**Kick-off: self-dumping hopper for fork trucks**

Machine shops and recyclers collect metal scrap beside their machines and empty it into large bins in the yard. Today a driver climbs down and shovels, or two people tip a box by hand. We want a wheeled hopper that is filled at the machine, picked up by a fork truck and emptied with the driver in his seat. We plan 600 a year.

**What it must do**
- Hold at least 0.7 m³, measured to the top of its sides, and carry 800 kg. Loose scrap weighs about 1,100 kg/m³.
- Empty by the weight of its contents, with no supply from the truck, from a level load of 200 kg upwards.
- When dumped, leave no surface under the scrap flatter than 35 degrees.
- Need two separate, deliberate acts to dump. The last is a one-handed pull from the seat of 250 N at most.
- Stay on the forks, whatever the driver does with the mast.
- Roll fully loaded over level concrete, pushed by two people, and stay put when parked.

**What it must fit**
- Customers' fork trucks. Each fork needs a clear opening of 178 x 51 mm, and the two openings are on 549 mm centres.
- Machine outlets: nothing higher than 1,100 mm.
- A parking bay 1,900 mm square, with the wheels pointing any way.
- Empty mass of 240 kg at most, because every kilogram comes off what the truck can lift.

**Conditions**
It stands outdoors in rain for part of its life. Scrap sometimes sticks and lets go late, so expect hard dumps.

**Making and cost**
The maker is a steel fabrication shop. There is no money for press tools or castings, and welding hours are the bottleneck. Aim for a works cost of €1,200 or less, including everything we buy in.

**Design reasoning**

**What the loads are**

I rate the hopper at 8,900 N, or 907 kg, to leave margin over the 800 kg asked. There are four load cases: standing full on its wheels, hanging on the forks, held shut by a latch, and stopped at the end of a dump with scrap still stuck inside. The last is the hardest.

**Letting the scrap do the tipping**

A hydraulic ram would need a supply from the truck and would strain the cost aim. Bottom doors would open onto the forks. I choose an open chute hinged to a low wheeled base, held by a latch and tipped by its contents.

The hinge position decides whether this works. Filled level to the lip, the load's centre lies about 543 mm ahead of the sides' rear edge. A hinge at 550 mm would never tip. At 300 mm the hook would hold about 7 kN, and the cable pull would rise with it. I put the hinge at 464 mm, 35 mm under the floor.

A level 200 kg load is about 160 mm deep, with its centre 16 mm ahead of the hinge: 1,960 N x 0.016 m = 31 Nm. The front-heavy chute adds about 41 Nm by estimate. Pin friction at a coefficient of 0.6 takes 0.6 x 3.0 kN x 0.012 m = 22 Nm.

The front slopes up at 47 degrees. After a 90-degree tip it lies 43 degrees below level; an 80-degree tip would leave 33, too flat.

**A chute between the wheels**

The chute is 1,219 mm wide inside. At 800 mm, 0.7 m³ would need sides about 230 mm higher, near 1,200 mm. At 1,500 mm, the swivel wheels turned outward would span about 1,990 mm. Both break the brief.

Floor, back and front are one bent blank of 2.5 mm mild steel between two flat sides, which saves welding. 4 mm sheet would add about 46 kg and take the hopper to some 254 kg. Hems stiffen the free edges. A 100 x 40 x 4 tube crosses under the floor, and four 6.35 mm ribs carry it to the hinge. Beam and ribs are S355.

The chute's front swings down between the front casters, so no cross member can stand there. The sides pass 21 mm from the rails and 11 mm from the caster bolts' tips.

**Fork pockets that stop at the hinge**

Through-going pockets would support the load better, but the tipped chute needs that space. The pockets are therefore blind, 200 x 60 x 4 tube, and take about 551 mm of fork along the roof. The price is that the loaded centre lies a few centimetres beyond the fork tips. A safety chain round the truck's carriage keeps the hopper on.

Each hinge pin crosses just above the end of a pocket, in 10 mm plates welded to its sides. The pin is 24 mm C45. In a dump with half the load stuck, one rib may put 38 kN on it by estimate, 12.7 mm from the plate's middle: 483 Nm / 1,357 mm³ = 356 MPa. Normalized C45 yields at about 305 MPa, so the pin is sawn from quenched and tempered bar, C45+QT, which yields at about 430. A 20 mm pin would see 615 MPa.

**Stopping a stuck load**

Steel on steel would turn the dump into a hammer blow. Instead, two strikers under the beam land on solid rubber blocks, 210 x 100 x 140 mm, centred 135 mm below the hinge. A stuck full load that lies no higher than the lip drops about 0.43 m by the time the rubber has given 25 degrees: 8.9 kN x 0.43 m = 3.8 kJ. There is room for 30 degrees, which a full load heaped to the brim may use up. A bent 8 mm front member backs the blocks, with gussets to the pockets.

**A latch that one hand can open**

The hook catches a bar on the chute's back, 499 mm behind the hinge. A full load pulls with (8.9 kN x 0.09 m + 41 Nm) / 0.499 m = 1.7 kN, or about 2.3 kN with the mast tilted forward.

The hook's catch is an arc centred 4 mm behind its pivot, so the load draws it shut. On a plain 12 mm bar, at friction 0.6, the rubbing alone would need 0.6 x 2.3 kN x 0.106 m / 0.566 m = 258 N. With a 36 mm roller on that bar, rubbing, spring and the hook's own closing moment together need about 102 Nm / 0.566 m = 180 N. A torsion spring closes the hook.

A toggle on the hook drops a claw in front of the roller. It must be thrown back by hand before the cable can do anything; those are the two acts. A coiled cable that draws out to 3 m reaches the seat.

**Wheels and frame**

If one wheel hangs free, the wheel left alone on its side takes half of everything: (800 + 208) / 2 = 504 kg. I buy casters rated at 550 kg. The full 907 kg would put 557 kg on that wheel, so it is for level floors only. The wheels are 203 mm: two rigid in front, two swivelling behind, one with a brake. They sit under the outward legs of two 102 x 102 x 8 angle rails.

**Made from stock, plate and bends**

At 600 a year, without press tools, plates are laser-cut and bent, and rails, tubes and pins are sawn from stock. That serves the cost aim. The rear member, front member and caster receivers have tight bends, so their S355 is the cold-forming grade S355MC.

Chute and base are MIG-welded in fixtures. The base is hot-dip galvanized, which demands drains and vents. The chute is powder-coated, and its 24.8 mm hinge eyes leave play for the coat. Casters, rubber blocks, chain, cable, latch bar and fasteners are bought.

**Putting it together**

1. Weld and galvanize the base; bolt on the rubber blocks.
2. Weld and coat the chute; fit roller and bar.
3. Weld and coat the lever. Set the spring between its brackets, enter the lever's pin and wind the spring.
4. Lower the chute and push the hinge pins in from between the pockets, with washers and split pins.
5. Fit toggle, casters, chain and cable; test tipping and latching.

**Check against the brief**

- Volume: met, 0.79 m³ to the top of the sides against 0.7. Level with the lip it holds only about 0.5 m³.
- 800 kg carried: to be tested; designed for 907 kg.
- Dumps from 200 kg level: met by calculation, 72 against 22 Nm; friction to be tested. A load heaped at the back needs the mast tilted.
- Slope of 35 degrees: met, 43.
- Two acts: met once the toggle has been pressed shut by hand, missed if that is forgotten; it does not lock itself after a dump. The returning chute must trip it shut, by a spring and catch still to be worked out.
- Pull of 250 N: to be tested; the estimate is 180 N.
- Stays on the forks: to be tested; it relies on the chain being linked back without slack.
- Pushed by two, stays parked: to be tested.
- Fork openings: 180 x 52 mm on 549 mm as drawn, against 178 x 51, but not assured. A pocket tube 1% low with walls 10% thick leaves 60 - 0.6 - 8.8 = 50.6 mm, before zinc. It must be ordered to a clear height that keeps 51 mm, or be made taller. The slots' corner radii are 2 mm; at 3 mm they would catch a sharp-edged 178 x 51 mm fork by 0.2 mm.
- Height: met, about 970 mm against 1,100.
- Bay: met, about 1,710 mm wide with both swivel wheels outward and 1,470 mm long, in 1,900 mm square.
- Mass: met, 208 kg against 240.
- Hard dumps: missed with a full load wholly stuck, which leaves a set; to be tested with half of it stuck. Ribs, beam, pins, front and pocket roofs must be made heavier for a stuck load heaped to the brim, in sizes still to be worked out within the 32 kg left and without taking from the 52 mm fork opening. The model that follows has neither this nor the self-shutting toggle, and both hold up its release. So does a test that the rubber stops such a heaped load within its 30 degrees.
- Outdoor use: zinc and powder coat; life to be tested.
- Works cost: not costed. Steel, bought parts, coatings and above all welding hours must be added up against the €1,200 before release.

These weak spots stay open:
- The truck must be chosen for a load centre of about 1.35 m with forks 1,070 mm long, and more with longer ones: 1.1 m with the chute shut, and up to 0.25 m further out while a full load sticks in the tipped chute. The buyer must still be asked whether the customers' trucks can lift 1,115 kg there.
- A wholly stuck full load will leave a set in ribs, beam and pins, and can dish the 2.5 mm front. I accept this in the model only, not for release.
- Even with half the load stuck, a small spot of pocket roof over the fork tip may yield. This too I accept in the model only.
- There is no return spring. The driver pushes the nose up on the bin's edge, or two hands pull the chute back with up to about 245 N. If the buyer finds that too heavy, a spring must be added.
- Kerbs taken loaded may bend a caster receiver. The brief asks only for level concrete; if customers have kerbs, its 4 mm plate must be thicker.

design.py (build123d, millimetres) builds the pieces and their assembly, and ends with product, the parts list, where each made piece names the folder of its shop programs. Its other words: bodies: what moves as one, the first standing still; joins: how the copies of a body hold; joints: a tree, each at 0 in the pose drawn; stops: copies that meet at the end of a range; rolls: how it runs on the floor; springs: their two ends; cables: drawn only; order: each copy with the way it comes from, and how far; show: about six seconds of the product at work; along: threaded on before the wire is fixed; in_place: wound, tied or threaded where it sits; carries: the load of its use; yearly: how many are made in a year; spec: the ratings, loads, sizes and flows of such a product; turn: leaves its place by turning. Part 1 of 2:

FILE: design.py
"""Portable tilting hopper, 0.79 m3, 907 kg: a steel chute hinged to a galvanized base with fork pockets and four casters."""
from math import asin, atan, atan2, cos, degrees, radians, sin, sqrt, tan

from build123d import *


# Casters: 8 x 2 in wheel, 9-1/2 in high, standard 4 x 4-1/2 in top plate
WHEEL_D, WHEEL_W, HUB_L, AXLE_D = 203.2, 50.8, 61, 12.7
CASTER_H, PLATE_W, PLATE_L, PLATE_T = 241.3, 101.6, 114.3, 6.35
LEG_W, LEG_T, LEG_GAP = 52, 6, 62
RACE_D, RACE_H, TRAIL, SWIVEL_POSE = 72, 20, 58, 37
AXLE_DROP, YOKE_W = CASTER_H - WHEEL_D / 2, LEG_GAP + 2 * LEG_T

# Caster receiver, measured from the start of its curled nose
PAD_T, PAD_R, PAD_W, PAD_L, PAD_DEPTH, NOSE_R, NOSE_CURL = 4, 4, 112, 140, 32, 5, 235
PLATE_TUCK, PAD_SEAT, PAD_TAB_W, PAD_TAB_L = 2.5, 109, 66, 12
PAD_BEND = PAD_T + PAD_R
PAD_BOLT_Y, PAD_BOLT_DROP, NECK_HOLE = 103, 17.5, 10.5
PAD_BOLT_D, PAD_BOLT_L, PAD_BOLT_PITCH = 9.525, 127, 25.4 / 16  # 3/8-16 x 5 in

# Base
RAIL_LEG, RAIL_T, RAIL_L, RAIL_X = 102, 8, 889, 633  # rolled angle, 4 x 4 x 5/16 in; without its root fillet
CASTER_X, RAIL_Z = 694, CASTER_H + PAD_T
BASE_TOP, REAR_Y = RAIL_Z + RAIL_LEG, 70
MEMBER_T, MEMBER_R, MEMBER_FLANGE, REAR_H, REAR_LEDGE = 6.35, 9.5, 45, 130, 75
MEMBER_BEND = MEMBER_T + MEMBER_R
FORMING_GRADE = "cold-forming steel S355MC"
POCKET_W, POCKET_H, POCKET_T, POCKET_X = 200, 60, 4, 274.5  # 21-5/8 in fork centres
POCKET_L, POCKET_BEVEL = 530, 30  # the forks enter 21-3/4 in along the roof
FORK_W, FORK_H, DRAIN_D = 180, 52, 14  # clears a 7 x 2 in fork opening
DRAINS = (DRAIN_D, POCKET_L - 35)
SILL_W, SILL_H, SILL_T, SILL_DROP, SILL_L = 50, 25, 3, 3, 455  # a stock tube, just below the rail's edge and clear of the chute

# Chute; y = 0 is the rear edge of its sides
SHEET_T = 2.5
CHUTE_W, CHUTE_R, HEM_R, HEM_LEG = 1219, 4, 2, 24
SIDE_H, SIDE_FOOT, SIDE_FRONT, FRONT_ANGLE, TOP_ANGLE = 621, 889, 566, 48, 37
FLOOR_RISE, FLOOR_L, BACK_INSET, BACK_L, FRONT_L, SLOPE = 6, 843, 15, 601, 558, 47
FLOOR_Z, FLOOR_Y = BASE_TOP + FLOOR_RISE, -BACK_INSET - CHUTE_R - SHEET_T
BEAM_W, BEAM_H, BEAM_T, BEAM_Y = 100, 40, 4, -600
RIB_T, RIB_H, RIB_NOSE, RIB_TAIL, RIB_CLEAR, HEEL_L, HEEL_H = MEMBER_T, 90, 6, 26, 7, 30, 80
RIB_END, RIB_AHEAD, WELD_PLAY = 8, 50, 0.4

# Hinge: behind the centre of a level load 100 mm deep or more; each pin lies across the end of a pocket
HINGE_Y, HINGE_DROP, TIP = -464, 35, 90
HINGE_Z = FLOOR_Z - HINGE_DROP
PIN_D, PIN_L, PIN_HOLE, PIN_END, PIN_CHAMFER = 24, 274, 24.8, 8, 1.5
WASHER_T, COTTER_D, COTTER_L, SWING_CLEAR = 4, 5, 40, 4
RECEIVER_T, RECEIVER_L = 10, 100
RIB_GAP = WASHER_T + 0.5  # a washer at each inner rib, picked to suit the weldments, locates the chute; the outer ribs float
POCKET_Z = HINGE_Z - PIN_D / 2 - SWING_CLEAR - POCKET_H / 2
RIB_SPAN = POCKET_W + 2 * (RECEIVER_T + RIB_GAP) + RIB_T
RIB_XS = (POCKET_X - RIB_SPAN / 2, POCKET_X + RIB_SPAN / 2)

# Stop: a rated dump squeezes the bumpers to about half; the chute has room for 30 degrees past full tip
STRIKER_W, STRIKER_T = 132, 8
BUMPER_L, BUMPER_H, BUMPER_T, BUMPER_TAPER, BUMPER_BOLTS, BUMPER_SEAT, BUMPER_ARM = 210, 100, 140, 6, 120, 15, 135
BUMPER_Z = HINGE_Z - BUMPER_ARM
FRONT_Y = HINGE_Y - HINGE_DROP + BEAM_H + STRIKER_T + BUMPER_T
FRONT_T, FRONT_R, FRONT_FOOT, GUSSET_L = 8, 12, 800, 150
FRONT_DEPTH = POCKET_Z - BUMPER_Z + BUMPER_H / 2

# Latch, measured from the lever's pin
PIVOT_BACK, PIVOT_RISE, RELEASE = 35, 36, 30
PIVOT_Y, PIVOT_Z = REAR_Y - PIVOT_BACK, BASE_TOP + PIVOT_RISE
BAR_D, BAR_L, BAR_END, BAR_HOLE, BAR_RISE, BAR_COTTER_D = 12, 70, 5.5, 12.4, 100, 3.2
ROLLER_D, ROLLER_L, ROLLER_BORE = 36, 44, 12.3
EAR_T, EAR_GAP, EAR_R, EAR_H, HOLD_W, HOLD_L = MEMBER_T, 46, 20, 545, 32, 110
CATCH_PLAY, UNDERCUT, CLAW_PLAY, TOE_GAP, SEAT = 4, 4, 1.5, 1.5, ROLLER_D / 2 + 0.1
HOOK_T, HOOK_BACK, HOOK_NOSE, HOOK_RAMP, HOOK_TAIL = 10, 72, 14, 62, 72
TOGGLE_T, TOGGLE_Y, TOGGLE_R, TOGGLE_HOLE, UNLOCK, STOP_D = MEMBER_T, 42, 13, 10.5, 80, 5
STOP_AT = Vector(TOGGLE_Y, BAR_RISE) + Vector(TOGGLE_R + STOP_D / 2, 18).rotate(Axis.Z, -UNLOCK)
SHAFT_L, BRACKET_T, BRACKET_R, BRACKET_SPAN, END_PLAY = 250, 8, 22, 85, 2
BRACKET_X = -HOOK_T / 2 - WASHER_T - END_PLAY / 2 - BRACKET_T / 2
WASHER_X = BRACKET_X - BRACKET_SPAN - BRACKET_T / 2 - END_PLAY / 2 - WASHER_T
SHAFT_X = WASHER_X - COTTER_D / 2 - PIN_END
LEVER_L, LEVER_LEAN, LEVER_TIP_X, LEVER_TIP_R, EYE_D = 588, 5, 349, 14, 12
LEVER_W, LEVER_T, LEVER_R, LEVER_X, LEVER_FOOT, JOGGLE = 50, 10, 14, 119, 150, 45
EYE_RISE = LEVER_L - 22

# Torsion spring: one leg bears on the rear member's corner, the other hooks behind the hook
WIRE_D, COIL_R, COIL_PITCH, COILS, COIL_X, PRELOAD = 6, 20, 7.5, 8, -89, 58
FOOT_LEG, ARM_ANGLE, ARM_BEND_R, ARM_TAIL = 56, 30, 13, 26
CORNER = Vector(PIVOT_BACK - MEMBER_BEND, -PIVOT_RISE - MEMBER_BEND)
FOOT_ANGLE = degrees(atan2(CORNER.Y, CORNER.X) + asin((COIL_R + MEMBER_BEND + WIRE_D / 2) / CORNER.length))
COIL_ANGLE = 360 * COILS + 180 + FOOT_ANGLE - ARM_ANGLE
ARM_LEG = (HOOK_BACK + WIRE_D / 2 + COIL_R * sin(radians(ARM_ANGLE))) / cos(radians(ARM_ANGLE)) - ARM_BEND_R

# Safety chain, 5/16 in, stowed in three bights between the fork slots; release cord and its handle
LINK_D, LINK_W, LINK_L, END_LINK_L, BIGHT_LINKS, BIGHT_R = 8, 28, 32, 50, 13, 11
GAP = LINK_W - 2 * LINK_D
FLAT_STEP, EDGE_STEP, END_STEP = LINK_L - GAP, LINK_L + GAP - 0.05, END_LINK_L - GAP
ROD_D, ROD_R, EYE_LEG, PEG_LEG, PEG_ANGLE, PEG_TIP = 10, 15, 36, 28, 60, 20
CHAIN_Y, CHAIN_Z = REAR_Y + 20, 290
CORD_R, CORD_PITCH, CORD_TURNS = 25, 8, 18
HANDLE_T, HANDLE_W, HANDLE_L, HANDLE_HOLE = 5, 25, 130, 8

UP, DOWN = (Align.CENTER, Align.CENTER, Align.MIN), (Align.CENTER, Align.CENTER, Align.MAX)
FROM_EDGE = (Align.CENTER, Align.MIN)


def bend(edge, width, t, r, angle):
    """Adds a bend to a sheet. edge lies on its underside, x along it and y off the sheet; gives the place of the flange."""
    centre = Pos(0, 0, t + r if angle > 0 else -r)
    with BuildSketch(edge * Rot(90, 0, 0)) as section:
        Rectangle(width, t, align=FROM_EDGE)
    revolve(section.sketch, Axis((0, 0, 0), (angle, 0, 0)).located(edge * centre), abs(angle))
    return edge * centre * Rot(angle, 0, 0) * centre.inverse()


def flange(edge, width, t, r, angle, length):
    """Adds a bend and a plain flange; gives the flange's far edge."""
    place = bend(edge, width, t, r, angle)
    with BuildSketch(place) as leg:
        Rectangle(width, length, align=FROM_EDGE)
    extrude(leg.sketch, t)
    return place * Pos(0, length)


# Chute

def make_shell():
    """Floor, back and sloping front in one blank, hemmed outward at the rim and the lip."""
    with BuildPart() as shell:
        Box(CHUTE_W, FLOOR_L, SHEET_T, align=(Align.CENTER, Align.MAX, Align.MIN))
        rim = flange(Location(), CHUTE_W, SHEET_T, CHUTE_R, 90, BACK_L)
        lip = flange(Pos(0, -FLOOR_L) * Rot(0, 0, 180), CHUTE_W, SHEET_T, CHUTE_R, SLOPE, FRONT_L)
        for edge in (rim, lip):
            flange(edge, CHUTE_W, SHEET_T, HEM_R, -180, HEM_LEG)
    return shell.part


def make_right_side():
    """Five-cornered side with mitred hems along the top and the slope; x runs forward, z outward."""
    rear = Vector(0, SIDE_H - HEM_R - SHEET_T)
    tip = Vector(SIDE_FOOT, 0) + Vector(SIDE_FRONT, 0).rotate(Axis.Z, FRONT_ANGLE)
    knee = Vector(tip.X - (rear.Y - tip.Y) / tan(radians(TOP_ANGLE)), rear.Y)
    with BuildPart() as side:
        with BuildSketch() as outline:
            Polygon((0, 0), (SIDE_FOOT, 0), tip, knee, rear, align=None)
            fillet(outline.vertices().group_by(Axis.Y)[0].sort_by(Axis.X)[0], 10)
            fillet(outline.vertices().group_by(Axis.Y)[0].sort_by(Axis.X)[-1], 6)
        extrude(amount=SHEET_T)
        for a, b, turn, mitres in ((rear, knee, 0, (80, 71)), (knee, tip, -TOP_ANGLE, (71, 84))):
            width = (b - a).length - SHEET_T
            with BuildSketch(bend(Pos((a + b) / 2) * Rot(0, 0, turn), width, SHEET_T, HEM_R, 180)):
                Trapezoid(width, HEM_LEG, *mitres, align=FROM_EDGE)
            extrude(amount=SHEET_T)
    return side.part


def make_left_side():
    return mirror(make_right_side(), Plane.XY)


def box_tube(w, h, wall, length):
    with BuildPart() as tube:
        with BuildSketch():
            RectangleRounded(w, h, 2 * wall)
            RectangleRounded(w - 2 * wall, h - 2 * wall, wall, mode=Mode.SUBTRACT)
        extrude(amount=length)
    return tube.part


def make_floor_beam():
    """Runs from side to side, and takes their load to the ribs."""
    return box_tube(BEAM_W, BEAM_H, BEAM_T, CHUTE_W)


def make_striker():
    """Lies under the floor beam from rib to rib, and lands on a bumper at full tip."""
    with BuildPart() as striker:
        Box(RIB_SPAN - RIB_T, STRIKER_W, STRIKER_T, align=(Align.CENTER, Align.MIN, Align.MIN))
    return striker.part


def make_floor_rib():
    """Carries the floor and holds the hinge's eye. Its nose ends just ahead of the beam, leaving the front fold free to flex; its heel rests on the rear member.
    x runs rearward, y up from the floor."""
    nose, wall, heel = BEAM_Y - BEAM_W - RIB_AHEAD, -BACK_INSET, RIB_END + RIB_CLEAR + HEEL_L
    with BuildPart() as rib:
        with BuildSketch() as outline:
            Polygon((nose, 0), (nose, -RIB_NOSE), (BEAM_Y - BEAM_W, 22 - RIB_H), (BEAM_Y, -RIB_H), (HINGE_Y + 40, -RIB_H), (RIB_END, -RIB_TAIL),
                    (RIB_END, -FLOOR_RISE), (heel, -FLOOR_RISE), (heel, 10), (wall + 10, HEEL_H), (wall, HEEL_H), (wall, 0), align=None)
            fillet([v for v in outline.vertices() if v.X > wall - 1 and -FLOOR_RISE <= v.Y <= 0 and v.X < heel], 3)
            with Locations((BEAM_Y - BEAM_W / 2, 0)):
                RectangleRounded(BEAM_W + WELD_PLAY, 2 * BEAM_H, 2 * BEAM_T - 1, mode=Mode.SUBTRACT)
            with Locations((HINGE_Y, -HINGE_DROP)):
                Circle(PIN_HOLE / 2, mode=Mode.SUBTRACT)
        extrude(amount=RIB_T / 2, both=True)
    return rib.part


def make_latch_ear():
    """Stiffens the back wall from the floor to the rim; its top is a hand hold."""
    wall, neck = -BACK_INSET - PIVOT_Y, EAR_H - HOLD_L - 100
    with BuildPart() as ear:
        with BuildSketch() as outline:
            Polygon((wall, -20), (wall + 20, -20), (wall + 20, 30), (EAR_R, BAR_RISE - EAR_R), (EAR_R, BAR_RISE + EAR_R), (wall + 30, neck),
                    (EAR_R, neck + 60), (EAR_R, EAR_H), (wall, EAR_H), align=None)
            fillet(outline.vertices().filter_by(lambda v: v.X > wall and v.Y > 0), EAR_R)
            with Locations((0, BAR_RISE)):
                Circle(BAR_HOLE / 2, mode=Mode.SUBTRACT)
            with Locations((-HOLD_W / 2, EAR_H - EAR_R - HOLD_L / 2)):
                SlotOverall(HOLD_L, HOLD_W, rotation=90, mode=Mode.SUBTRACT)
        extrude(amount=EAR_T / 2, both=True)
    return ear.part


def make_latch_roller():
    """Turns, greased, on the latch bar, so that the hook rolls off it under load."""
    return ring(ROLLER_BORE, ROLLER_D, ROLLER_L)


# Base

def make_rail():
    with BuildPart() as rail:
        with BuildSketch():
            Rectangle(RAIL_LEG, RAIL_T, align=Align.MIN)
            Rectangle(RAIL_T, RAIL_LEG, align=Align.MIN)
        extrude(amount=RAIL_L / 2, both=True)
    return rail.part


def make_rear_member():
    """A channel: its web hangs from y = 0, its flanges rise along z."""
    with BuildPart() as member:
        with Locations((0, -REAR_H / 2)):
            Box(2 * RAIL_X, REAR_H - 2 * MEMBER_BEND, MEMBER_T, align=UP)
        flange(Pos(0, -MEMBER_BEND), 2 * RAIL_X, MEMBER_T, MEMBER_R, 90, REAR_LEDGE - MEMBER_BEND)
        flange(Pos(0, MEMBER_BEND - REAR_H) * Rot(0, 0, 180), 2 * RAIL_X, MEMBER_T, MEMBER_R, 90, MEMBER_FLANGE - MEMBER_BEND)
        with BuildSketch(Pos(0, POCKET_Z - BASE_TOP)):  # fork slots
            with GridLocations(2 * POCKET_X, 0, 2, 1):
                RectangleRounded(FORK_W, FORK_H, 2)
        extrude(amount=MEMBER_T, mode=Mode.SUBTRACT)
        with BuildSketch(Plane.XZ):  # notches for the floor ribs
            with Locations(*[(s * x, REAR_LEDGE) for s in (-1, 1) for x in RIB_XS]):
                RectangleRounded(RIB_T + 2 * RIB_CLEAR, 2 * (REAR_LEDGE - REAR_Y + RIB_END + RIB_CLEAR), 5)
        extrude(amount=MEMBER_T, mode=Mode.SUBTRACT)
    return member.part


def make_front_member():
    """Cradles the pockets, backs the bumpers and rises to the rails; every seam on it is open to the torch. y = 0 is the pockets' middle."""
    top = BASE_TOP - SILL_DROP - SILL_H - POCKET_Z
    with BuildPart() as member:
        with BuildSketch():
            half = [(FRONT_FOOT / 2, -FRONT_DEPTH), (RAIL_X, RAIL_Z - POCKET_Z), (RAIL_X, top), (RAIL_X - 2 * SILL_W, top), (FRONT_FOOT / 2 + 20, 0)]
            Polygon(*half, *[(-x, y) for x, y in half[::-1]], align=None)
            with GridLocations(2 * POCKET_X, 0, 2, 1):
                RectangleRounded(POCKET_W + WELD_PLAY, POCKET_H, 2 * POCKET_T - 1, mode=Mode.SUBTRACT)
                with Locations((0, BUMPER_Z - POCKET_Z)), GridLocations(BUMPER_BOLTS, 0, 2, 1):
                    Circle(5.5, mode=Mode.SUBTRACT)
        extrude(amount=FRONT_T)
        flange(Pos(0, -FRONT_DEPTH) * Rot(0, 0, 180), FRONT_FOOT, FRONT_T, FRONT_R, 90, MEMBER_FLANGE - FRONT_R)
    return member.part


def make_gusset():
    """Takes a bumper's blow from the front member to the side of a pocket."""
    lap = POCKET_H / 4
    with BuildPart() as gusset:
        with BuildSketch():
            Polygon((0, -FRONT_DEPTH), (25, -FRONT_DEPTH), (GUSSET_L, -lap), (GUSSET_L, lap), (0, lap), align=None)
        extrude(amount=MEMBER_T / 2, both=True)
    return gusset.part


def make_side_member():
    """Stiffens the rail from the rear member to the hinge."""
    return box_tube(SILL_W, SILL_H, SILL_T, SILL_L)


def make_fork_pocket():
    """Its front end is cut back below, clear of the tipped floor."""
    with BuildPart() as pocket:
        add(box_tube(POCKET_W, POCKET_H, POCKET_T, POCKET_L + POCKET_H))
        split(bisect_by=Plane(Pos(0, 0, POCKET_L) * Rot(POCKET_BEVEL, 0, 0)), keep=Keep.BOTTOM)
        with Locations(*[Pos(0, -POCKET_H / 2, z) * Rot(90, 0, 0) for z in DRAINS]):  # drains for zinc and rain
            Hole(DRAIN_D / 2, 2 * POCKET_T)
    return pocket.part


def make_pocket_cap():
    """Welded all round: it carries the pocket's roof over the fork's tip, and stops the fork short of the chute's swing."""
    with BuildPart() as cap:
        with BuildSketch():
            RectangleRounded(POCKET_W - POCKET_T, (POCKET_H - POCKET_T) / cos(radians(POCKET_BEVEL)), 2 * POCKET_T)
            with Locations((0, POCKET_H / 4)), GridLocations(POCKET_W - 40, 0, 2, 1):  # vents for the zinc bath
                Circle(DRAIN_D / 2, mode=Mode.SUBTRACT)
        extrude(amount=MEMBER_T)
    return cap.part


def lug(t, r, *foot):
    """A plate that runs from a round eye to the corners of its foot."""
    with BuildPart() as plate:
        with BuildSketch():
            with BuildLine():
                first, last = (Vector(p) for p in (foot[0], foot[-1]))
                a = (first.normalized() * r).rotate(Axis.Z, degrees(asin(r / first.length)) - 90)
                b = (last.normalized() * r).rotate(Axis.Z, 90 - degrees(asin(r / last.length)))
                Polyline(a, *foot, b)
                TangentArc(b, a, tangent=b - last)
            make_face()
            Circle(PIN_HOLE / 2, mode=Mode.SUBTRACT)
        extrude(amount=t / 2, both=True)
    return plate.part


def make_axle_receiver():
    """Lies flat on the side of a pocket."""
    middle, lap = POCKET_Z - HINGE_Z, POCKET_H / 4
    return lug(RECEIVER_T, HINGE_DROP - SWING_CLEAR, (10, middle - lap), (RECEIVER_L, middle - lap), (RECEIVER_L, middle + lap))


def make_pin_bracket():
    """Wraps round the rear member's corner, so that the latch pulls on its web."""
    return lug(BRACKET_T, BRACKET_R, (-36, -PIVOT_RISE), (PIVOT_BACK, -PIVOT_RISE), (PIVOT_BACK, -75), (PIVOT_BACK + 16, -75), (PIVOT_BACK + 16, -20))


def make_caster_receiver():
    """The caster's plate slides into the curled nose, swings up inside the end tab, and a bolt passes beneath it."""
    flat, leg = PAD_W - 2 * PAD_BEND, PAD_DEPTH - PAD_BEND
    under = Pos(0, 0, -PAD_T)
    with BuildPart() as pad:
        with BuildSketch(under):
            Rectangle(flat, PAD_L, align=FROM_EDGE)
            with Locations((0, PAD_SEAT)):
                Rectangle(PAD_TAB_W, PAD_L, align=FROM_EDGE, mode=Mode.SUBTRACT)
                with Locations((0, PAD_L / 2 - PAD_T)), GridLocations(PAD_TAB_W + PAD_T, 0, 2, 1):  # bend reliefs
                    SlotOverall(PAD_L, PAD_T, rotation=90, mode=Mode.SUBTRACT)
        extrude(amount=PAD_T)
        bend(under * Rot(0, 0, 180), flat, PAD_T, NOSE_R, -NOSE_CURL)  # curled to its edge
        flange(under * Pos(0, PAD_SEAT), PAD_TAB_W, PAD_T, PAD_R, -90, PAD_TAB_L)
        for s in (-1, 1):
            with BuildSketch(bend(under * Pos(s * flat / 2, PAD_L / 2) * Rot(0, 0, -90 * s), PAD_L, PAD_T, PAD_R, -90)) as cheek:
                Rectangle(PAD_L, leg, align=FROM_EDGE)
                chamfer(cheek.vertices().group_by(Axis.Y)[-1], 14)
                with Locations((s * (PAD_L / 2 - PAD_BOLT_Y), PAD_BOLT_DROP - PAD_BEND)):
                    Rectangle(NECK_HOLE, NECK_HOLE, mode=Mode.SUBTRACT)  # square neck of an ASME B18.5 3/8 in carriage bolt
            extrude(amount=PAD_T)
    return pad.part


def make_bumper():
    """A stock block of solid rubber; the bolts bear on its steel sleeves, far below its stroke."""
    with BuildPart() as bumper:
        with BuildSketch():
            RectangleRounded(BUMPER_L, BUMPER_H, 20)
        extrude(amount=BUMPER_T, taper=BUMPER_TAPER)
        fillet(bumper.edges().group_by(Axis.Z)[-1], 3)
        with Locations((0, 0, BUMPER_T)), GridLocations(BUMPER_BOLTS, 0, 2, 1):
            CounterBoreHole(5.5, 14, BUMPER_T - BUMPER_SEAT)
    return bumper.part


def bent_rod(leg, angle, end):
    with BuildPart() as rod:
        with BuildLine():
            start = Line((0, 0), (0, leg))
            arc = JernArc(start @ 1, start % 1, ROD_R, -angle)
            PolarLine(arc @ 1, end, direction=arc % 1)
        with BuildSketch(Plane.XZ):
            Circle(ROD_D / 2)
        sweep()
    return rod.part


def make_chain_eye():
    return bent_rod(EYE_LEG, 180, EYE_LEG)


def make_chain_peg():
    return bent_rod(PEG_LEG, PEG_ANGLE, PEG_TIP)


# Pins and release lever

def cross_drilled_pin(length, *holes):
    with BuildPart() as pin:
        Cylinder(PIN_D / 2, length, align=UP)
        chamfer(pin.edges().group_by(Axis.Z)[0] + pin.edges().group_by(Axis.Z)[-1], PIN_CHAMFER)
        with Locations(*[(0, 0, z) for z in holes]):
            Cylinder(COTTER_D / 2, 2 * PIN_D, rotation=(90, 0, 0), mode=Mode.SUBTRACT)
    return pin.part


def make_hinge_pin():
    return cross_drilled_pin(PIN_L, PIN_END, PIN_L - PIN_END)

def make_lever_pin():
    return cross_drilled_pin(SHAFT_L, PIN_END)

def make_hook():
    """Its catch is an arc about a point behind the pin, so the load draws it shut. Its toe meets the rear member while the chute is tipped, and its tail when it is pulled."""
    catch, toe = BAR_RISE + ROLLER_D / 2 + CATCH_PLAY, TOE_GAP - PIVOT_RISE
    nose, throat = (Vector(x, sqrt(catch**2 - (x - UNDERCUT) ** 2)) for x in (-HOOK_NOSE, SEAT))
    crown = nose + (0, 6) + Vector(70, 0).rotate(Axis.Z, HOOK_RAMP)
    tail = [Vector(PIVOT_BACK, -drop).rotate(Axis.Z, RELEASE) for drop in (PIVOT_RISE - 4, HOOK_TAIL)]
    with BuildPart() as hook:
        with BuildSketch() as outline:
            with BuildLine():
                Polyline(throat, (SEAT, BAR_RISE - 20), (-24, 16), (-33, -20), (-33, toe), (-20, toe), (-8, -26), (12, -24), *tail,
                         (HOOK_BACK, tail[1].Y + 10), (HOOK_BACK, BAR_RISE + 20), crown + (25, 0), crown, nose + (0, 6), nose)
                RadiusArc(nose, throat, catch)
            make_face()
            fillet(outline.vertices().group_by(Axis.Y)[-1], 16)
            fillet([v for v in outline.vertices() if v.Y < 20 or abs(v.X - SEAT) < 0.01], 4)
            Circle((PIN_D + WELD_PLAY) / 2, mode=Mode.SUBTRACT)
            with Locations((TOGGLE_Y, BAR_RISE)):
                Circle(TOGGLE_HOLE / 2, mode=Mode.SUBTRACT)
            with Locations(STOP_AT):
                Circle(STOP_D / 2, mode=Mode.SUBTRACT)
        extrude(amount=HOOK_T / 2, both=True)
    return hook.part


def make_toggle():
    """Its claw drops in front of the roller, level with the bolt, so a pull on the lever cannot lift it. Its tail meets the stop when shut, its back when open;
    shut too early, it rides over the returning roller."""
    claw, back, roof = -TOGGLE_Y - ROLLER_D / 2 - CLAW_PLAY, -TOGGLE_Y + ROLLER_D / 2 + 2, ROLLER_D / 2 + CATCH_PLAY + 1
    stop = STOP_AT - (TOGGLE_Y, BAR_RISE)
    tail = [stop + Vector(along, -STOP_D / 2).rotate(Axis.Z, degrees(atan2(stop.Y, stop.X))) for along in (-8, 5)]
    with BuildPart() as toggle:
        with BuildSketch() as outline:
            with BuildLine():
                hook = CenterArc((0, 0), -claw, 180, 9)
                Polyline(hook @ 1, (claw - 6, (hook @ 1).Y), (claw - 11, 0), (claw - 11, 22), (-48, 56), (-14, 62), (-18, 94), (0, 98), (TOGGLE_R, 50), (TOGGLE_R, 0),
                         *tail, (15, -25), (back + 8, -TOGGLE_R), (back, roof), (claw, roof), hook @ 0)
            make_face()
            fillet(outline.vertices().filter_by(lambda v: v.Y > roof + 1), 7)
            fillet(outline.vertices().filter_by(lambda v: abs(v.Y - roof) < 0.1), 3)
            Circle(TOGGLE_HOLE / 2, mode=Mode.SUBTRACT)
        extrude(amount=TOGGLE_T)
    return toggle.part


def make_hand_lever():
    """Joggled sideways, clear of the latch; y runs up from its pin."""
    half, r, turn = LEVER_W / 2, LEVER_R + LEVER_T / 2, radians(JOGGLE)
    slant = (LEVER_TIP_X - LEVER_X - 2 * r * (1 - cos(turn))) / sin(turn)
    top = LEVER_L - LEVER_FOOT - 2 * r * sin(turn) - slant * cos(turn)
    with BuildPart() as lever:
        with BuildSketch():
            Circle(half)
            Rectangle(LEVER_W, LEVER_FOOT, align=FROM_EDGE)
            Circle((PIN_D + WELD_PLAY) / 2, mode=Mode.SUBTRACT)
        extrude(amount=LEVER_T)
        knee = flange(Pos(0, LEVER_FOOT), LEVER_W, LEVER_T, LEVER_R, JOGGLE, slant)
        with BuildSketch(bend(knee, LEVER_W, LEVER_T, LEVER_R, -JOGGLE)) as grip:
            Polygon((-half, 0), (half, 0), (half, top - 90), (LEVER_TIP_R, top), (-LEVER_TIP_R, top), (-half, top - 90), align=None)
            fillet(grip.vertices().group_by(Axis.Y)[-1], LEVER_TIP_R)
            with Locations((0, top - LEVER_L + EYE_RISE)):
                Circle(EYE_D / 2, mode=Mode.SUBTRACT)
        extrude(amount=LEVER_T)
    return lever.part


def spring_path():
    ahead = Vector(0, -1).rotate(Axis.Z, -COIL_ANGLE)
    with BuildLine() as path:
        coil = Helix(COIL_PITCH, COIL_PITCH * COIL_ANGLE / 360, COIL_R, lefthand=True)
        foot = Line(coil @ 0 + (0, FOOT_LEG), coil @ 0 + (0, WIRE_D))
        arm = Line(coil @ 1 + ahead * WIRE_D, coil @ 1 + ahead * ARM_LEG)
        Spline(foot @ 1, coil @ 0, tangents=(foot % 1, coil % 0))
        Spline(coil @ 1, arm @ 0, tangents=(coil % 1, ahead))
        hook = TangentArc(arm @ 1, arm @ 1 + (ahead + (0, 0, 1)) * ARM_BEND_R, tangent=ahead)
        Line(hook @ 1, hook @ 1 + (0, 0, ARM_TAIL))
    return path.wire()


def make_torsion_spring():
    with BuildPart() as spring:
        with BuildSketch(Plane.XZ.offset(-FOOT_LEG)), Locations((COIL_R, 0)):
            Circle(WIRE_D / 2)
        sweep(path=spring_path())
    return spring.part


def make_cord_handle():
    """A J that hangs on the truck, within the driver's reach."""
    with BuildPart() as handle:
        with BuildSketch():
            Circle(HANDLE_W / 2)
            Rectangle(HANDLE_W, HANDLE_L, align=FROM_EDGE)
            Circle(HANDLE_HOLE / 2, mode=Mode.SUBTRACT)
        extrude(amount=HANDLE_T)
        edge = Pos(0, HANDLE_L)
        for length in (40, 24):
            edge = flange(edge, HANDLE_W, HANDLE_T, HANDLE_T, 90, length)
    return handle.part


# Bought casters; z = 0 is the top of the plate, the axle runs along x

def make_wheel():
    r, w = WHEEL_D / 2, WHEEL_W / 2
    with BuildPart() as wheel:
        with BuildSketch():
            with BuildLine():
                half = [(HUB_L / 2, AXLE_D / 2 + 0.1), (HUB_L / 2, 15), (28, 15), (28, 24), (5, 27), (5, r - 22), (w - 8, r - 20), (w - 8, r - 14), (w, r - 12), (w, r - 6)]
                Polyline(*[(-x, y) for x, y in half[::-1]], *half)
                for s in (-1, 1):
                    ThreePointArc((s * w, r - 6), (s * (w - 1), r - 3.4), (s * (w - 4), r - 1.8))
                ThreePointArc((4 - w, r - 1.8), (0, r), (w - 4, r - 1.8))
            make_face()
        revolve(axis=Axis.X)
        with BuildSketch(Plane.YZ):  # ribs
            with PolarLocations((r + 4) / 2, 8, start_angle=10):
                Rectangle(r - 40, 4)
        extrude(amount=12, both=True)
    return wheel.part


def top_plate():
    with BuildPart() as plate:
        with BuildSketch():
            RectangleRounded(PLATE_W, PLATE_L, 8)
        extrude(amount=-PLATE_T)
        fillet(plate.edges().group_by(Axis.Z)[-1], 3)
        with GridLocations(70, 84, 2, 2):
            Hole(5.5)
    return plate.part


def axle(at, extra=0):
    """Adds the axle bolt, its lock nut on the -x side."""
    nut = Pos(-YOKE_W / 2, *at) * Rot(0, -90, 0)
    with BuildSketch(nut, nut * Pos(0, 0, -YOKE_W - extra - 9)) as hexagons:
        RegularPolygon(9.5, 6, major_radius=False)
    extrude(hexagons.sketch, 9)
    with Locations(nut):
        Cylinder(9, 13, align=UP)
        Cylinder(AXLE_D / 2, 16, align=UP)
        Cylinder(AXLE_D / 2, YOKE_W + extra, align=DOWN)


def make_rigid_yoke(slot_side):
    with BuildPart() as yoke:
        with BuildSketch(Plane.YZ) as leg:
            Polygon((-LEG_W / 2, -PLATE_T), (-LEG_W / 2, 2 - AXLE_DROP), (0, -36 - AXLE_DROP), (LEG_W / 2, 2 - AXLE_DROP), (LEG_W / 2, -PLATE_T), align=None)
            fillet(leg.vertices().sort_by(Axis.Y)[:3], 16)
        extrude(amount=YOKE_W / 2, both=True)
        Box(LEG_GAP, LEG_W, 2 * CASTER_H, mode=Mode.SUBTRACT)
        with Locations((slot_side * YOKE_W / 2, 0, 50 - AXLE_DROP)):  # slot for a brake, in one leg
            Box(2 * LEG_T, 10, 20, mode=Mode.SUBTRACT)
        add(top_plate())
        axle((0, -AXLE_DROP))
    return yoke.part


def make_swivel_plate():
    with BuildPart() as plate:
        add(top_plate())
        with Locations((0, 0, -PLATE_T)):
            Cylinder(RACE_D / 2, RACE_H / 2, align=DOWN)
            Cylinder(9, RACE_H + 2, align=DOWN)
        with Locations((0, 0, -PLATE_T - RACE_H - 0.2)):  # head of the kingpin
            Cylinder(15, 4, align=DOWN)
    return plate.part


def make_swivel_fork(pedal_room=0):
    crown = -PLATE_T - RACE_H / 2
    with BuildPart() as fork:
        with BuildSketch(Plane.YZ) as leg:
            Polygon((-30, crown - 5), (-30, crown - 14), (TRAIL - 8, -22 - AXLE_DROP), (TRAIL + 26, -14 - AXLE_DROP), (30, crown - 14), (30, crown - 5), align=None)
            fillet(leg.vertices().sort_by(Axis.Y)[:2], 12)
        extrude(amount=YOKE_W / 2, both=True)
        with Locations((0, 0, crown - RACE_H / 2)):
            Box(LEG_GAP, WHEEL_D, CASTER_H, align=DOWN, mode=Mode.SUBTRACT)
            Cylinder(RACE_D / 2, RACE_H / 2, align=UP)
        Cylinder(9.1, 4 * RACE_H, mode=Mode.SUBTRACT)
        axle((TRAIL, -AXLE_DROP), pedal_room)
    return fork.part


def make_brake_pedal():
    """Rocks on the axle; either end has a tread for the foot."""
    with BuildPart() as pedal:
        with BuildSketch(Plane.YZ):
            Polygon((-66, 2), (-26, -4), (-12, -20), (12, -20), (26, -4), (66, 2), (66, 20), (-66, 20), align=None)
            Circle(AXLE_D / 2 + 0.1, mode=Mode.SUBTRACT)
        extrude(amount=4)
        with BuildSketch(Plane.YZ):  # cam against the fork's leg
            with Locations((0, -10)):
                SlotOverall(52, 30, rotation=90)
            Circle(AXLE_D / 2 + 0.1, mode=Mode.SUBTRACT)
        extrude(amount=-3.9)
        with BuildSketch(Plane.XY.offset(16)) as treads:
            with Locations((15, 0)), GridLocations(0, 104, 1, 2):
                Rectangle(30, 28)
            fillet(treads.vertices().group_by(Axis.X)[-1], 10)
        extrude(amount=4)
    return pedal.part


# Bought fasteners and chain

def hex_bolt(d, length, flats, head):
    with BuildPart() as bolt:
        with BuildSketch():
            RegularPolygon(flats / 2, 6, major_radius=False)
        extrude(amount=head)
        Cylinder(d / 2, length, align=DOWN)
    return bolt.part


def lock_nut(d, flats, hexagon, height):
    with BuildPart() as nut:
        with BuildSketch():
            RegularPolygon(flats / 2, 6, major_radius=False)
        extrude(amount=hexagon)
        Cylinder(0.46 * flats, height, align=UP)
        Hole(d / 2)
    return nut.part


def ring(bore, d, height):
    with BuildPart() as washer:
        Cylinder(d / 2, height, align=UP)
        Hole(bore / 2)
    return washer.part


def make_carriage_bolt():
    with BuildPart() as bolt:
        with BuildSketch(Plane.XZ):
            with BuildLine():
                Polyline((0, 5), (0, 0), (10.5, 0))
                TangentArc((0, 5), (10.5, 0), tangent=(1, 0))
            make_face()
        revolve()
        Box(PAD_BOLT_D, PAD_BOLT_D, 5, align=DOWN)
        Cylinder(PAD_BOLT_D / 2, PAD_BOLT_L, align=DOWN)
    return bolt.part


def make_latch_bar():
    with BuildPart() as bar:
        Cylinder(BAR_D / 2, BAR_L, align=DOWN)
        Cylinder(10, 4, align=UP)
        chamfer(bar.edges().group_by(Axis.Z)[0] + bar.edges().group_by(Axis.Z)[-1], 1.6)
        with Locations((0, 0, BAR_END - BAR_L)):
            Cylinder(BAR_COTTER_D / 2, 2 * BAR_D, rotation=(90, 0, 0), mode=Mode.SUBTRACT)
    return bar.part


def make_cotter(d, length, pin_d):
    """Split pin along y through a pin along z, its legs opened."""
    with BuildPart() as cotter:
        with BuildSketch():
            Rectangle(0.68 * d, pin_d + 4)
            with Locations((0, pin_d / 2 + d)):
                Circle(0.9 * d)
                Circle(d / 2, mode=Mode.SUBTRACT)
            with Locations(*[Pos(0, -pin_d / 2 - 1) * Rot(0, 0, a) for a in (120, -120)]):
                Rectangle(0.4 * d, length - pin_d - 2, align=FROM_EDGE)
        extrude(amount=0.34 * d, both=True)
    return cotter.part


def link(length):
    """A link in the xy plane, from the centre of one end along x."""
    with BuildPart() as part:
        with BuildSketch(mode=Mode.PRIVATE) as line:
            SlotOverall(length + LINK_D, LINK_W - LINK_D, align=(Align.MIN, Align.CENTER))
        path = line.wire().moved(Pos(-(LINK_W - LINK_D) / 2))
        with BuildSketch(Plane(path @ 0, z_dir=path % 0)):
            Circle(LINK_D / 2)
        sweep(path=path)
    return part.part


def quick_link():
    with BuildPart() as quick:
        add(link(END_LINK_L))
        with BuildSketch(Plane.YZ.offset(END_STEP / 2)):  # screwed sleeve
            with Locations(((LINK_W - LINK_D) / 2, 0)):
                RegularPolygon(6, 6, major_radius=False, rotation=30)
        extrude(amount=8, both=True)
    return quick.part


def chain_places():
    """The places of the links, from eye to eye: three catenaries, and between them a level link on each peg."""
    hang = [FLAT_STEP if i % 2 else EDGE_STEP for i in range(BIGHT_LINKS)]
    at, places = Vector(), []
    for steps in ([END_STEP] + hang, [FLAT_STEP], hang, [FLAT_STEP], hang + [END_STEP]):
        run = -sum(steps) / 2
        for step in steps:
            slope = degrees(atan((run + step / 2) / BIGHT_R))
            places.append(Pos(at) * Rot(0, 0, slope))
            at, run = at + Vector(step, 0).rotate(Axis.Z, slope), run + step
    return [Pos(-at / 2) * place for place in places]


def make_chain():
    """A lap link anchors one end; the other goes round the truck's carriage and is linked back on itself. Its quick link is stowed on the second eye."""
    one, (first, *places, last) = link(LINK_L).solid(), chain_places()
    links = [place * one if i % 2 else place * Pos(GAP) * Rot(90, 0, 0) * one for i, place in enumerate(places)]
    return Part(links + [first * link(END_LINK_L).solid(), last * quick_link().solid()])


# Places

def across(x, y, z):
    """A place whose z runs across the hopper, x rearward and y up."""
    return Pos(x, y, z) * Plane.YZ.location


SIDES, UPRIGHT = (-1, 1), Rot(90, 0, 0)
NOSE_Y = (REAR_Y - RAIL_L + PAD_BEND, REAR_Y - PAD_BEND)
PADS = [Pos(s * CASTER_X, y, RAIL_Z) * Rot(0, 0, turn) for y, turn in zip(NOSE_Y, (0, 180)) for s in SIDES]
CASTERS = [Pos((pad * Pos(0, PLATE_L / 2 - PLATE_TUCK, -PAD_T)).position) for pad in PADS]
FORKS = [caster * Rot(0, 0, turn) for caster, turn in zip(CASTERS[2:], (-SWIVEL_POSE, 0))]
AXLES = [caster * Pos(0, 0, -AXLE_DROP) for caster in CASTERS[:2]] + [fork * Pos(0, TRAIL, -AXLE_DROP) for fork in FORKS]
OUTWARD = [Pos((pad * Pos(0, PAD_BOLT_Y, -PAD_BOLT_DROP)).position) * Rot(0, 90 * s, 0) for pad, s in zip(PADS, SIDES * 2)]
POCKETS = [Pos(s * POCKET_X, REAR_Y - MEMBER_T, POCKET_Z) * UPRIGHT for s in SIDES]
HINGES = [across(s * POCKET_X, HINGE_Y, HINGE_Z) for s in SIDES]
PIVOT = across(0, PIVOT_Y, PIVOT_Z)
SHAFT = PIVOT * Pos(0, 0, SHAFT_X)
LATCH = PIVOT * Pos(0, BAR_RISE)
BAR = LATCH * Pos(0, 0, EAR_GAP / 2 + EAR_T)
LOCK = PIVOT * Pos(TOGGLE_Y, BAR_RISE, HOOK_T / 2)
HAND = PIVOT * Rot(0, 0, -LEVER_LEAN)
COIL = PIVOT * Pos(0, 0, COIL_X) * Rot(0, 0, FOOT_ANGLE - 90)
BUMPERS = [Pos(s * POCKET_X, FRONT_Y, BUMPER_Z) * UPRIGHT for s in SIDES]
BUMPER_HOLES = [bumper * Pos(s * BUMPER_BOLTS / 2) for bumper in BUMPERS for s in SIDES]
CHAIN = Pos(0, CHAIN_Y, CHAIN_Z) * UPRIGHT
EYES = [(CHAIN * Rot(0, turn, 0) * chain_places()[0] * Pos((ROD_D - GAP) / 2)).position for turn in (0, 180)]
PEGS = [(CHAIN * Rot(0, turn, 0) * chain_places()[BIGHT_LINKS + 1] * Pos(FLAT_STEP / 2, (GAP - ROD_D) / 2)).position for turn in (0, 180)]
CORD_EYE = (HAND * Pos(0, EYE_RISE, LEVER_TIP_X)).position
CORD_TOP = CORD_EYE + (0, 2 * CORD_R + 8, -80)
CORD_END = CORD_TOP - (0, 0, CORD_PITCH * CORD_TURNS + 70)

if __name__ == "__main__":
    wheel, pad, plate = make_wheel(), make_caster_receiver(), make_swivel_plate()
    nut_m10, washer_m10, washer_m24 = lock_nut(10, 16, 8.4, 11.4), ring(10.5, 20, 2), ring(25, 44, WASHER_T)
    bolt_m10, cotter = hex_bolt(10, 40, 16, 6.4), make_cotter(COTTER_D, COTTER_L, PIN_D)
    side = Plane((0, 0, BASE_TOP), (0, -1, 0), (-1, 0, 0)).location
    assembly = Compound(children=[
        Pos(0, REAR_Y, BASE_TOP) * UPRIGHT * make_rear_member(),  # Rear member-1
        Pos(0, FRONT_Y, POCKET_Z) * Rot(0, 0, 180) * UPRIGHT * make_front_member(),  # Front member-1
        *[place * make_fork_pocket() for place in POCKETS],  # Fork pocket
        *[place * Pos(0, 0, POCKET_L) * Rot(POCKET_BEVEL, 0, 0) * make_pocket_cap() for place in POCKETS],  # Pocket cap
        *[across(a * POCKET_X + s * (POCKET_W + MEMBER_T) / 2, FRONT_Y + FRONT_T, POCKET_Z) * make_gusset() for a in SIDES for s in SIDES],  # Gusset
        *[across(a * POCKET_X + s * (POCKET_W + RECEIVER_T) / 2, HINGE_Y, HINGE_Z) * make_axle_receiver() for a in SIDES for s in SIDES],  # Axle receiver
        *[Pos(s * RAIL_X, REAR_Y - RAIL_L / 2, RAIL_Z) * Rot(0, 0, 90 - 90 * s) * UPRIGHT * make_rail() for s in SIDES],  # Rail
        *[Pos(s * (RAIL_X - SILL_W / 2), REAR_Y - REAR_LEDGE, BASE_TOP - SILL_DROP - SILL_H / 2) * UPRIGHT * make_side_member() for s in SIDES],  # Side member
        *[place * pad for place in PADS],  # Caster receiver
        *[PIVOT * Pos(0, 0, BRACKET_X - x) * make_pin_bracket() for x in (0, BRACKET_SPAN)],  # Pin bracket
        *[Pos(eye.X, REAR_Y, eye.Z) * Rot(0, -90, 0) * make_chain_eye() for eye in EYES],  # Chain eye
        *[Pos(peg.X, REAR_Y, peg.Z) * Rot(0, -90, 0) * make_chain_peg() for peg in PEGS],  # Chain peg
        *[place * make_bumper() for place in BUMPERS],  # Bumper
        *[hole * Pos(0, 0, BUMPER_SEAT) * washer_m10 for hole in BUMPER_HOLES],  # Bumper washer
        *[hole * Pos(0, 0, BUMPER_SEAT + 2) * bolt_m10 for hole in BUMPER_HOLES],  # Bumper bolt
        *[hole * Pos(0, 0, -FRONT_T) * Rot(180, 0, 0) * nut_m10 for hole in BUMPER_HOLES],  # Bumper nut
        Pos(0, FLOOR_Y, FLOOR_Z) * make_shell(),  # Shell-1
        Pos(-CHUTE_W / 2) * side * make_right_side(),  # Right side-1
        Pos(CHUTE_W / 2) * side * make_left_side(),  # Left side-1
        across(-CHUTE_W / 2, BEAM_Y - BEAM_W / 2, FLOOR_Z - BEAM_H / 2) * make_floor_beam(),  # Floor beam-1
        *[Pos(s * POCKET_X, BEAM_Y - BEAM_W, FLOOR_Z - BEAM_H - STRIKER_T) * make_striker() for s in SIDES],  # Striker
        *[across(s * x, 0, FLOOR_Z) * make_floor_rib() for s in SIDES for x in RIB_XS],  # Floor rib
        *[PIVOT * Pos(0, 0, s * (EAR_GAP + EAR_T) / 2) * make_latch_ear() for s in SIDES],  # Latch ear
        BAR * make_latch_bar(),  # Latch bar-1

        LATCH * Pos(0, 0, -ROLLER_L / 2) * make_latch_roller(),  # Latch roller-1
        LATCH * Pos(0, 0, -EAR_GAP / 2 - EAR_T - 2.5) * ring(13, 24, 2.5),  # Latch washer-1
        BAR * Pos(0, 0, BAR_END - BAR_L) * make_cotter(BAR_COTTER_D, 20, BAR_D),  # Latch cotter-1
        *[hinge * Pos(0, 0, -PIN_L / 2) * make_hinge_pin() for hinge in HINGES],  # Hinge pin
        *[hinge * Pos(0, 0, s * (RIB_SPAN + RIB_T + WASHER_T) / 2 - WASHER_T / 2) * washer_m24 for hinge in HINGES for s in SIDES],  # Hinge washer
        *[hinge * Pos(0, 0, -s * (RIB_SPAN - RIB_T - RIB_GAP) / 2 - WASHER_T / 2) * washer_m24 for hinge, s in zip(HINGES, SIDES)],  # Thrust washer
        *[hinge * Pos(0, 0, s * (PIN_L / 2 - PIN_END)) * Rot(0, 0, 180) * cotter for hinge in HINGES for s in SIDES],  # Hinge cotter
        SHAFT * make_lever_pin(),  # Lever pin-1
        *[PIVOT * Pos(0, 0, x) * washer_m24 for x in (-HOOK_T / 2 - WASHER_T, WASHER_X)],  # Lever washer
        SHAFT * Pos(0, 0, PIN_END) * cotter,  # Lever cotter-1
        PIVOT * make_hook(),  # Hook-1
        HAND * Pos(0, 0, LEVER_X - LEVER_T / 2) * make_hand_lever(),  # Hand lever-1
        COIL * make_torsion_spring(),  # Torsion spring-1
        LOCK * make_toggle(),  # Toggle-1
        LOCK * Pos(0, 0, TOGGLE_T) * ring(10.5, 20, 0.5),  # Wave washer-1
        LOCK * Pos(0, 0, TOGGLE_T + 0.5) * washer_m10,  # Toggle washer-1
        LOCK * Pos(0, 0, TOGGLE_T + 2.5) * bolt_m10,  # Toggle bolt-1
        LOCK * Pos(0, 0, -HOOK_T) * Rot(180, 0, 0) * nut_m10,  # Toggle nut-1
        PIVOT * Pos(STOP_AT) * Pos(0, 0, -HOOK_T / 2) * ring(3, STOP_D, 20),  # Toggle stop-1
        Pos(CORD_END) * Rot(-90, 0, 0) * make_cord_handle(),  # Cord handle-1
        CASTERS[0] * make_rigid_yoke(1),  # Right yoke-1
        CASTERS[1] * make_rigid_yoke(-1),  # Left yoke-1
        *[place * wheel for place in AXLES[:2]],  # Rigid wheel
        CASTERS[2] * plate,  # Brake caster plate-1
        FORKS[0] * make_swivel_fork(8.2),  # Brake caster fork-1
        AXLES[2] * wheel,  # Brake caster wheel-1
        AXLES[2] * Pos(YOKE_W / 2 + 4) * make_brake_pedal(),  # Brake pedal-1
        CASTERS[3] * plate,  # Swivel plate-1
        FORKS[1] * make_swivel_fork(),  # Swivel fork-1
        AXLES[3] * wheel,  # Swivel wheel-1
        *[place * Pos(0, 0, PAD_W / 2) * make_carriage_bolt() for place in OUTWARD],  # Caster bolt
        *[place * Rot(180, 0, 0) * Pos(0, 0, PAD_W / 2) * lock_nut(PAD_BOLT_D, 14.3, 8.5, 11.5) for place in OUTWARD],  # Caster nut
        CHAIN * make_chain(),  # Safety chain-1
    ])


def made(finish, *names, material="mild steel S235"):
    return {name: {"folder": name.lower().replace(" ", "_"), "material": material, "finish": finish} for name in names}


def bought(what, *names, material="mild steel", finish="zinc steel", **more):
    return {name: {"bought": what, "material": material, "finish": finish, **more} for name in names}


def copies(name, count):
    return [f"{name}-{i + 1}" for i in range(count)]


def hinge(name, on, moves, place, axis, **more):
    return {"name": name, "type": "hinge", "on": on, "moves": moves, "at": place.position, "axis": axis, **more}


def put(names, way, travel):
    return {"put": names, "from": way, "travel": travel}


def half_turn(start, way, end):
    """The crown of the half circle in which the cord leaves start along way and comes round to end, and its direction there."""
    chord = end - start
    return (start + end + Vector(way) * chord.length) / 2, chord.normalized()


BLACK, ZINC = "black paint", "zinc steel"
RIGID, SWIVEL, BRAKED = (f"{kind}, 8 x 2 in glass-filled nylon wheel, plate 4 x 4-1/2 in, 550 kg" for kind in ("rigid caster", "swivel caster", "swivel caster with side brake"))
NYLON = {"material": "PA6-GF30", "finish": "#303032 plastic"}
LEFT, RIGHT, BACK, FRONT, ABOVE, BELOW = [1, 0, 0], [-1, 0, 0], [0, 1, 0], [0, -1, 0], [0, 0, 1], [0, 0, -1]
BRAKE_AXIS = Vector(1, 0, 0).rotate(Axis.Z, -SWIVEL_POSE)
UNITS = [["Right yoke-1", "Rigid wheel-1"], ["Left yoke-1", "Rigid wheel-2"],
         ["Brake caster plate-1", "Brake caster fork-1", "Brake caster wheel-1", "Brake pedal-1"],
         ["Swivel plate-1", "Swivel fork-1", "Swivel wheel-1"]]
QUARTERS = [Pos(CORD_TOP) * Rot(0, 0, 90 * i) * Pos(0, CORD_R, -CORD_PITCH * i / 4) for i in range(4 * CORD_TURNS + 2)]
CORD_COIL = [(quarter.position, -quarter.x_axis.direction) for quarter in QUARTERS]
CORD = [(CORD_EYE, LEFT), half_turn(CORD_EYE, LEFT, CORD_COIL[0][0]), *CORD_COIL, half_turn(*CORD_COIL[-1], CORD_END)]

product = {
    "name": "Portable tilting hopper",
    "yearly": 600,
    "pieces": {
        **made(BLACK, "Shell", "Right side", "Left side", "Latch ear", "Hook", "Hand lever"),
        **made(BLACK, "Floor beam", "Floor rib", "Striker", "Lever pin", material="structural steel S355"),
        **made(ZINC, "Rear member", "Front member", "Caster receiver", material=FORMING_GRADE),
        **made(ZINC, "Rail", "Fork pocket", "Axle receiver", "Gusset", "Chain eye", material="structural steel S355"),
        **made(ZINC, "Side member", "Pocket cap", "Pin bracket", "Chain peg", "Toggle", "Cord handle"),
        **made(ZINC, "Hinge pin", material="steel C45+QT"),
        **made(ZINC, "Latch roller", material="steel C45"),
        **made(ZINC, "Torsion spring", material="spring steel"),
        **bought(RIGID, "Right yoke", "Left yoke"), **bought(RIGID, "Rigid wheel", **NYLON),
        **bought(SWIVEL, "Swivel plate", "Swivel fork"), **bought(SWIVEL, "Swivel wheel", **NYLON),
        **bought(BRAKED, "Brake caster plate", "Brake caster fork", "Brake pedal"), **bought(BRAKED, "Brake caster wheel", **NYLON),
        **bought(f"rubber buffer block {BUMPER_L} x {BUMPER_H} x {BUMPER_T}, 70 Shore A, with two moulded-in steel sleeves for M10", "Bumper", material="rubber NR", finish="black rubber"),
        **bought("carriage bolt 3/8-16 x 5 in, ASME B18.5, zinc plated", "Caster bolt",
                 threads=[{"male": True, "d": PAD_BOLT_D, "pitch": PAD_BOLT_PITCH, "from": [0, 0, -PAD_BOLT_L], "to": [0, 0, 32 - PAD_BOLT_L]}]),
        **bought("nylon-insert lock nut 3/8-16, zinc plated", "Caster nut", threads=[{"male": False, "d": PAD_BOLT_D, "pitch": PAD_BOLT_PITCH, "from": [0, 0, 0], "to": [0, 0, 8.5]}]),
        **bought("clevis pin ISO2341 B 12 x 70, 3.2 mm cross hole, zinc-plated", "Latch bar", material="free-cutting steel 11SMnPb30"),
        **bought("split pin ISO1234 3.2 x 20, zinc-plated steel", "Latch cotter", set=True),
        **bought(f"split pin ISO1234 {COTTER_D} x {COTTER_L}, zinc-plated steel", "Hinge cotter", "Lever cotter", set=True),
        **bought("slotted spring pin ISO 8752 5 x 20, heavy duty", "Toggle stop", material="spring steel"),
        **bought("safety chain 5/16 x 56 in with lap link and quick link, zinc-plated", "Safety chain"),
        "Toggle nut": {"bought": "ISO7040 M10"}, "Toggle bolt": {"bought": "ISO4017 M10x40", "finish": "stainless steel"},
        "Toggle washer": {"bought": "ISO7089 M10"}, "Wave washer": {"bought": "DIN137 M10", "finish": "stainless steel"},
        **{name: {"bought": "ISO7089 M24"} for name in ("Hinge washer", "Thrust washer", "Lever washer")}, "Latch washer": {"bought": "ISO7089 M12"},
        "Bumper bolt": {"bought": "ISO4017 M10x40"}, "Bumper washer": {"bought": "ISO7089 M10"}, "Bumper nut": {"bought": "ISO7040 M10"},
    },
    "bodies": {
        "base": ["Rear member-1"],
        "chute": ["Shell-1", "Right side-1", "Left side-1", "Floor beam-1", *copies("Striker", 2), *copies("Floor rib", 4), *copies("Latch ear", 2), "Latch bar-1", "Latch washer-1", "Latch cotter-1"],
        "roller": ["Latch roller-1"],
        "lever": ["Lever pin-1", "Hook-1", "Hand lever-1", "Toggle bolt-1", "Toggle nut-1", "Toggle washer-1", "Wave washer-1", "Toggle stop-1", *copies("Lever washer", 2), "Lever cotter-1"],
        "handle": ["Cord handle-1"],
        "toggle": ["Toggle-1"],
        "right front wheel": ["Rigid wheel-1"], "left front wheel": ["Rigid wheel-2"],
        "right fork": ["Brake caster fork-1"], "right rear wheel": ["Brake caster wheel-1"], "pedal": ["Brake pedal-1"],
        "left fork": ["Swivel fork-1"], "left rear wheel": ["Swivel wheel-1"],
    },
    "joins": [  # the welds are MIG; the hook and the pin bracket beside it are welded on their far sides only
        *[[a, b, "weld"] for a in ("Rear member-1", "Front member-1") for b in copies("Fork pocket", 2) + copies("Rail", 2) + copies("Side member", 2)],
        *[[a, b, "weld"] for a, b in zip(copies("Side member", 2) + copies("Pocket cap", 2), copies("Rail", 2) + copies("Fork pocket", 2))],
        *[[pad, rail, "weld"] for pad, rail in zip(copies("Caster receiver", 4), copies("Rail", 2) * 2)],
        *[[f"{plate}-{i + 1}", f"Fork pocket-{i // 2 + 1}", "weld"] for plate in ("Axle receiver", "Gusset") for i in range(4)],
        *[[a, "Front member-1", "weld"] for a in copies("Gusset", 4)],
        *[[a, "Rear member-1", "weld"] for a in copies("Pin bracket", 2) + copies("Chain eye", 2) + copies("Chain peg", 2)],
        *[[a, "Shell-1", "weld"] for a in ["Right side-1", "Left side-1", "Floor beam-1"] + copies("Floor rib", 4) + copies("Latch ear", 2)],
        *[[a, "Floor beam-1", "weld"] for a in ["Right side-1", "Left side-1"] + copies("Floor rib", 4) + copies("Striker", 2)],
        *[[f"Floor rib-{i + 1}", f"Striker-{i // 2 + 1}", "weld"] for i in range(4)],
        ["Hook-1", "Lever pin-1", "weld"], ["Hand lever-1", "Lever pin-1", "weld"], ["Toggle stop-1", "Hook-1", "press"],
        *[["Safety chain-1", a, "linked"] for a in copies("Chain eye", 2) + copies("Chain peg", 2)],  # it only hangs on the pegs, and is limp in use
    ],
    "joints": [
        # A fork truck holds it up to dump; on the floor the lip lands at 49 degrees. A rated dump drives it 25 degrees further into the bumpers
        hinge("tip", "base", "chute", HINGES[0], LEFT, range=[0, TIP], after={"lock": UNLOCK, "release": RELEASE}, holds_by=["Hook-1", "Latch roller-1"], lifted=True),
        hinge("roller", "chute", "roller", LATCH, LEFT),
        hinge("release", "base", "lever", PIVOT, RIGHT, range=[0, RELEASE], after={"lock": UNLOCK}),  # with the chute tipped it goes 3 degrees past 0, onto its toe
        hinge("lock", "lever", "toggle", LOCK, RIGHT, range=[0, UNLOCK], holds_by=["Wave washer-1", "Toggle-1"]),  # the lock nut sets the friction
        hinge("dangle", "lever", "handle", Pos(CORD_END), LEFT, slack=True),  # it swings every way on its cord
        hinge("right front", "base", "right front wheel", AXLES[0], LEFT),
        hinge("left front", "base", "left front wheel", AXLES[1], LEFT),
        hinge("right swivel", "base", "right fork", CASTERS[2], ABOVE),
        hinge("right rear", "right fork", "right rear wheel", AXLES[2], BRAKE_AXIS),
        hinge("brake", "right fork", "pedal", AXLES[2], BRAKE_AXIS, range=[0, 25], holds_by=["Brake pedal-1", "Brake caster fork-1"]),
        hinge("left swivel", "base", "left fork", CASTERS[3], ABOVE),
        hinge("left rear", "left fork", "left rear wheel", AXLES[3], LEFT),
    ],
